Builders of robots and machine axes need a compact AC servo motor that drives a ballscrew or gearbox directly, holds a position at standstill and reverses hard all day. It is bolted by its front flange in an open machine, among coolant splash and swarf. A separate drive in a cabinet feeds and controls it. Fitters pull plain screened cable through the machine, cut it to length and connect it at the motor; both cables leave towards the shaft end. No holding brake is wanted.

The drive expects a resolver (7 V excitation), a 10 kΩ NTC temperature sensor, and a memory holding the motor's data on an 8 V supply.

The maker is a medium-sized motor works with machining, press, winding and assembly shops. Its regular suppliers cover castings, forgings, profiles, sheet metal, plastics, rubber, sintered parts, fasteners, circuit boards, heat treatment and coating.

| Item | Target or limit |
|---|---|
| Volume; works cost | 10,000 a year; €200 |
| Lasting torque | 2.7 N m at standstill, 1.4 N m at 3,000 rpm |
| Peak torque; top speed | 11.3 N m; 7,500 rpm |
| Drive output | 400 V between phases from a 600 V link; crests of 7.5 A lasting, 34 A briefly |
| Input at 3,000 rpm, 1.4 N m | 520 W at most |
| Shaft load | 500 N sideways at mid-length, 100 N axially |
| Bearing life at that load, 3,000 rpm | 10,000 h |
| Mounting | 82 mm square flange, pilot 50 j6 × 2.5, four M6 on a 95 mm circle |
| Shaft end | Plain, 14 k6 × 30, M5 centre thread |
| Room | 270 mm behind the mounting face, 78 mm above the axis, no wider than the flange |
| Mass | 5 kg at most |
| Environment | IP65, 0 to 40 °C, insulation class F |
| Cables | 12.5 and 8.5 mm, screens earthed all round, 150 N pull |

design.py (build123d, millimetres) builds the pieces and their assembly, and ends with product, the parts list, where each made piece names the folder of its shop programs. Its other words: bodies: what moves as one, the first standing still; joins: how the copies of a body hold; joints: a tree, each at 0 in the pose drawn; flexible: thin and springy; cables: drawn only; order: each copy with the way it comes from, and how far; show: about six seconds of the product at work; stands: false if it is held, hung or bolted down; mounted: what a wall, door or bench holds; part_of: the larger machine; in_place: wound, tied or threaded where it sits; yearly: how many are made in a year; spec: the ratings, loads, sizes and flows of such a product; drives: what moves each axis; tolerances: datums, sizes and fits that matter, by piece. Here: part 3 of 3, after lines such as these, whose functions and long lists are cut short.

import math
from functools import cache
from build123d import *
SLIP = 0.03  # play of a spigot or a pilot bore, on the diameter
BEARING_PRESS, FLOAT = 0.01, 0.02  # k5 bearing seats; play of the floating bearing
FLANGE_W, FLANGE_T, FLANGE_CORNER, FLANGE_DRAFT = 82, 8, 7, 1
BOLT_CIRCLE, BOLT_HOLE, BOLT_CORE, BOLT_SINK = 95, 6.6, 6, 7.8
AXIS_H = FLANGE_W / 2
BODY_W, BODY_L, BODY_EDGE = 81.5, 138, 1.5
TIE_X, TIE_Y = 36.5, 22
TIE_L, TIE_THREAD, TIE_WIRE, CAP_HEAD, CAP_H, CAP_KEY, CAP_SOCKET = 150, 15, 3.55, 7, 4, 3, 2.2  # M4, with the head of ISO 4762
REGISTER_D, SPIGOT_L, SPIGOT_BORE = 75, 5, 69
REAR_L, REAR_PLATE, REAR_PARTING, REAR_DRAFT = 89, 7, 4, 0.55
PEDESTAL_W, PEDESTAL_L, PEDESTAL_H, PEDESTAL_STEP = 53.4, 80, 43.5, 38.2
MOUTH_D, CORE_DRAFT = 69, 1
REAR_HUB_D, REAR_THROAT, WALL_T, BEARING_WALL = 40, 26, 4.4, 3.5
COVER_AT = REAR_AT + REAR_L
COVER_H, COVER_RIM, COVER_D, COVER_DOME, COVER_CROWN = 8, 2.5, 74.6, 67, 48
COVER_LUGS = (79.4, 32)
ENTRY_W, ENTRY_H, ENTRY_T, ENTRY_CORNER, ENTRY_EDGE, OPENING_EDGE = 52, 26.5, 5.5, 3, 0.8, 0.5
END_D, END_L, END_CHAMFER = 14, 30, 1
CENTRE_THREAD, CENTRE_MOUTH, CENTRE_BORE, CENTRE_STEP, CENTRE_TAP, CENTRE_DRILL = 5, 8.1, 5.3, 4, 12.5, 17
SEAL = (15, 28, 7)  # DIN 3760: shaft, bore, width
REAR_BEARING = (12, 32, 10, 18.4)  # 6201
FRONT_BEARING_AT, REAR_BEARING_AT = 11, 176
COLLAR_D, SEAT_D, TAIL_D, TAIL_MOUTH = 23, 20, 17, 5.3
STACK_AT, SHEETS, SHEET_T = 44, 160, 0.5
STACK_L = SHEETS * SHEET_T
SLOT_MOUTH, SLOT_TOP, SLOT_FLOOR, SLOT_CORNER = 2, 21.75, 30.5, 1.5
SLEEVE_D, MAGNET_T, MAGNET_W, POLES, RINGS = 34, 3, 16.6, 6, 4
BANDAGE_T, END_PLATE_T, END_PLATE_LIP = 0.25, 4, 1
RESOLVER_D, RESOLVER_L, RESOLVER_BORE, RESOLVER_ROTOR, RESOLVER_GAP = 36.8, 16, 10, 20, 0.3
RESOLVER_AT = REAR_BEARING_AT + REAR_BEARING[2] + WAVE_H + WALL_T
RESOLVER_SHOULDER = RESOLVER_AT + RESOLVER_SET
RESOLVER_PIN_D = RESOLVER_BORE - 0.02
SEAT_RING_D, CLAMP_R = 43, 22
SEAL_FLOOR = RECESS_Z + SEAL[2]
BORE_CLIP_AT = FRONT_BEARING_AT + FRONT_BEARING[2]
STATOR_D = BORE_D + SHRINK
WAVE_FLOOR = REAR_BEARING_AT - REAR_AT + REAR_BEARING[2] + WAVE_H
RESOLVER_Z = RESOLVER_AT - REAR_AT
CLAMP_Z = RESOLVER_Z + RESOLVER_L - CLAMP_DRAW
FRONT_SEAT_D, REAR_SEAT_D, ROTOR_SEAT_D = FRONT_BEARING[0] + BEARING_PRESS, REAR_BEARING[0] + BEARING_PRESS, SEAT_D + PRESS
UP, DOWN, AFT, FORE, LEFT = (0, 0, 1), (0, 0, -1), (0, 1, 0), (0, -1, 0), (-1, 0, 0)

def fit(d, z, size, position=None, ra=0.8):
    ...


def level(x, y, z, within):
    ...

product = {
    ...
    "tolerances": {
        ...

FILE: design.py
        "Rear housing": {"general": "ISO 2768-mK", "datums": [[0, -BODY_W / 2 + 1, 0], [(REGISTER_D - SLIP) / 2, 0, -1]],
                         "features": [fit(REGISTER_D - SLIP, -1, "h7"), fit(REAR_BEARING[1] + FLOAT, WAVE_FLOOR - 6, "JS6", 0.03), fit(RESOLVER_D + SLIP, CLAMP_Z - 8, "H7", 0.04),
                                      fit(MOUTH_D, REAR_L - 3, "H8", ra=1.6), level(REAR_THROAT / 2 + 1.5, 0, WAVE_FLOOR, 0.05), level(RESOLVER_D / 2 - 2, 0, RESOLVER_Z, 0.05),
                                      level(SEAT_RING_D / 2 - 1.3, 0, CLAMP_Z, 0.05), level(TIE_X + 3, TIE_Y, REAR_PLATE, 0.2)]},
        "Rear cover": {"general": "ISO 2768-mK", "datums": [[COVER_LUGS[0] / 2 - 2, 0, 0], [(MOUTH_D - SLIP) / 2, 0, -1]], "features": [fit(MOUTH_D - SLIP, -1, "h8", ra=1.6)]},
        "Shaft": {"general": "ISO 2768-mK", "datums": [[COLLAR_D / 2 - 1.5, 0, BORE_CLIP_AT], [FRONT_SEAT_D / 2, 0, FRONT_BEARING_AT + 6]],
                  "features": [fit(END_D, -END_L / 2, [0, 0.012], 0.035), fit(SEAL[0], SEAL_FLOOR - 3, "h8", 0.035, 0.4), fit(FRONT_SEAT_D, FRONT_BEARING_AT + 6, "h5"),
                               fit(ROTOR_SEAT_D, STACK_AT + STACK_L / 2, "js5", 0.02), fit(REAR_SEAT_D, REAR_BEARING_AT + 5, "h5", 0.02), fit(RESOLVER_PIN_D, RESOLVER_AT + 8, "js6", 0.02),
                               level(TAIL_D / 2 - 1.3, 0, REAR_BEARING_AT, 0.05), level(RESOLVER_BORE / 2 + 0.6, 0, RESOLVER_SHOULDER, 0.05)]},
        "Rotor sleeve": {"general": "ISO 2768-mK", "datums": [[SEAT_D / 2 + 3, 0, 0], [SEAT_D / 2, 0, STACK_L / 2]],
                         "features": [fit(SEAT_D, STACK_L / 2, "H7"), fit(SLEEVE_D, STACK_L / 2, "h9", 0.05, 1.6)]},
        "Rotor end plate": {"general": "ISO 2768-mK", "datums": [[SEAT_D / 2 + 3, 0, 0], [SEAT_D / 2, 0, END_PLATE_T / 2]], "features": [fit(SEAT_D, END_PLATE_T / 2, "JS6")]},
        "Stator lamination": {"general": "ISO 2768-mK", "datums": [[SLOT_FLOOR + 2, 0, 0], [STATOR_D / 2, 0, SHEET_T / 2]], "features": [{"at": [STATOR_D / 2, 0, SHEET_T / 2], "size": [-0.02, 0.07]}]},
        "Tie screw": {"general": "ISO 2768-mK", "datums": [[CAP_HEAD / 2 - 0.7, 0, 0], [TIE_WIRE / 2, 0, -TIE_L / 2]], "features": [level(0, 0, -TIE_L, 0.2)]},
    },
    "stands": False,
    "mounted": ["Flange-1"],
    "part_of": "robot or machine axis",
    "spec": {
        "size": [FLANGE_W, END_L + COVER_AT + COVER_H, AXIS_H + PEDESTAL_H + ENTRY_H], "grams": 4400, "volts": 400, "watts": 520, "ip": 65, "rpm": 7500,
        "mates": [["Flange-1", f"PCD {BOLT_CIRCLE}"], ["Shaft-1", f"M{CENTRE_THREAD}"]],
        "loads": [{"joint": "shaft", "newton_metres": 11.3}, {"on": "Shaft-1", "newtons": 500, "way": list(DOWN), "at": [0, -END_L / 2, AXIS_H]}],
    },
}
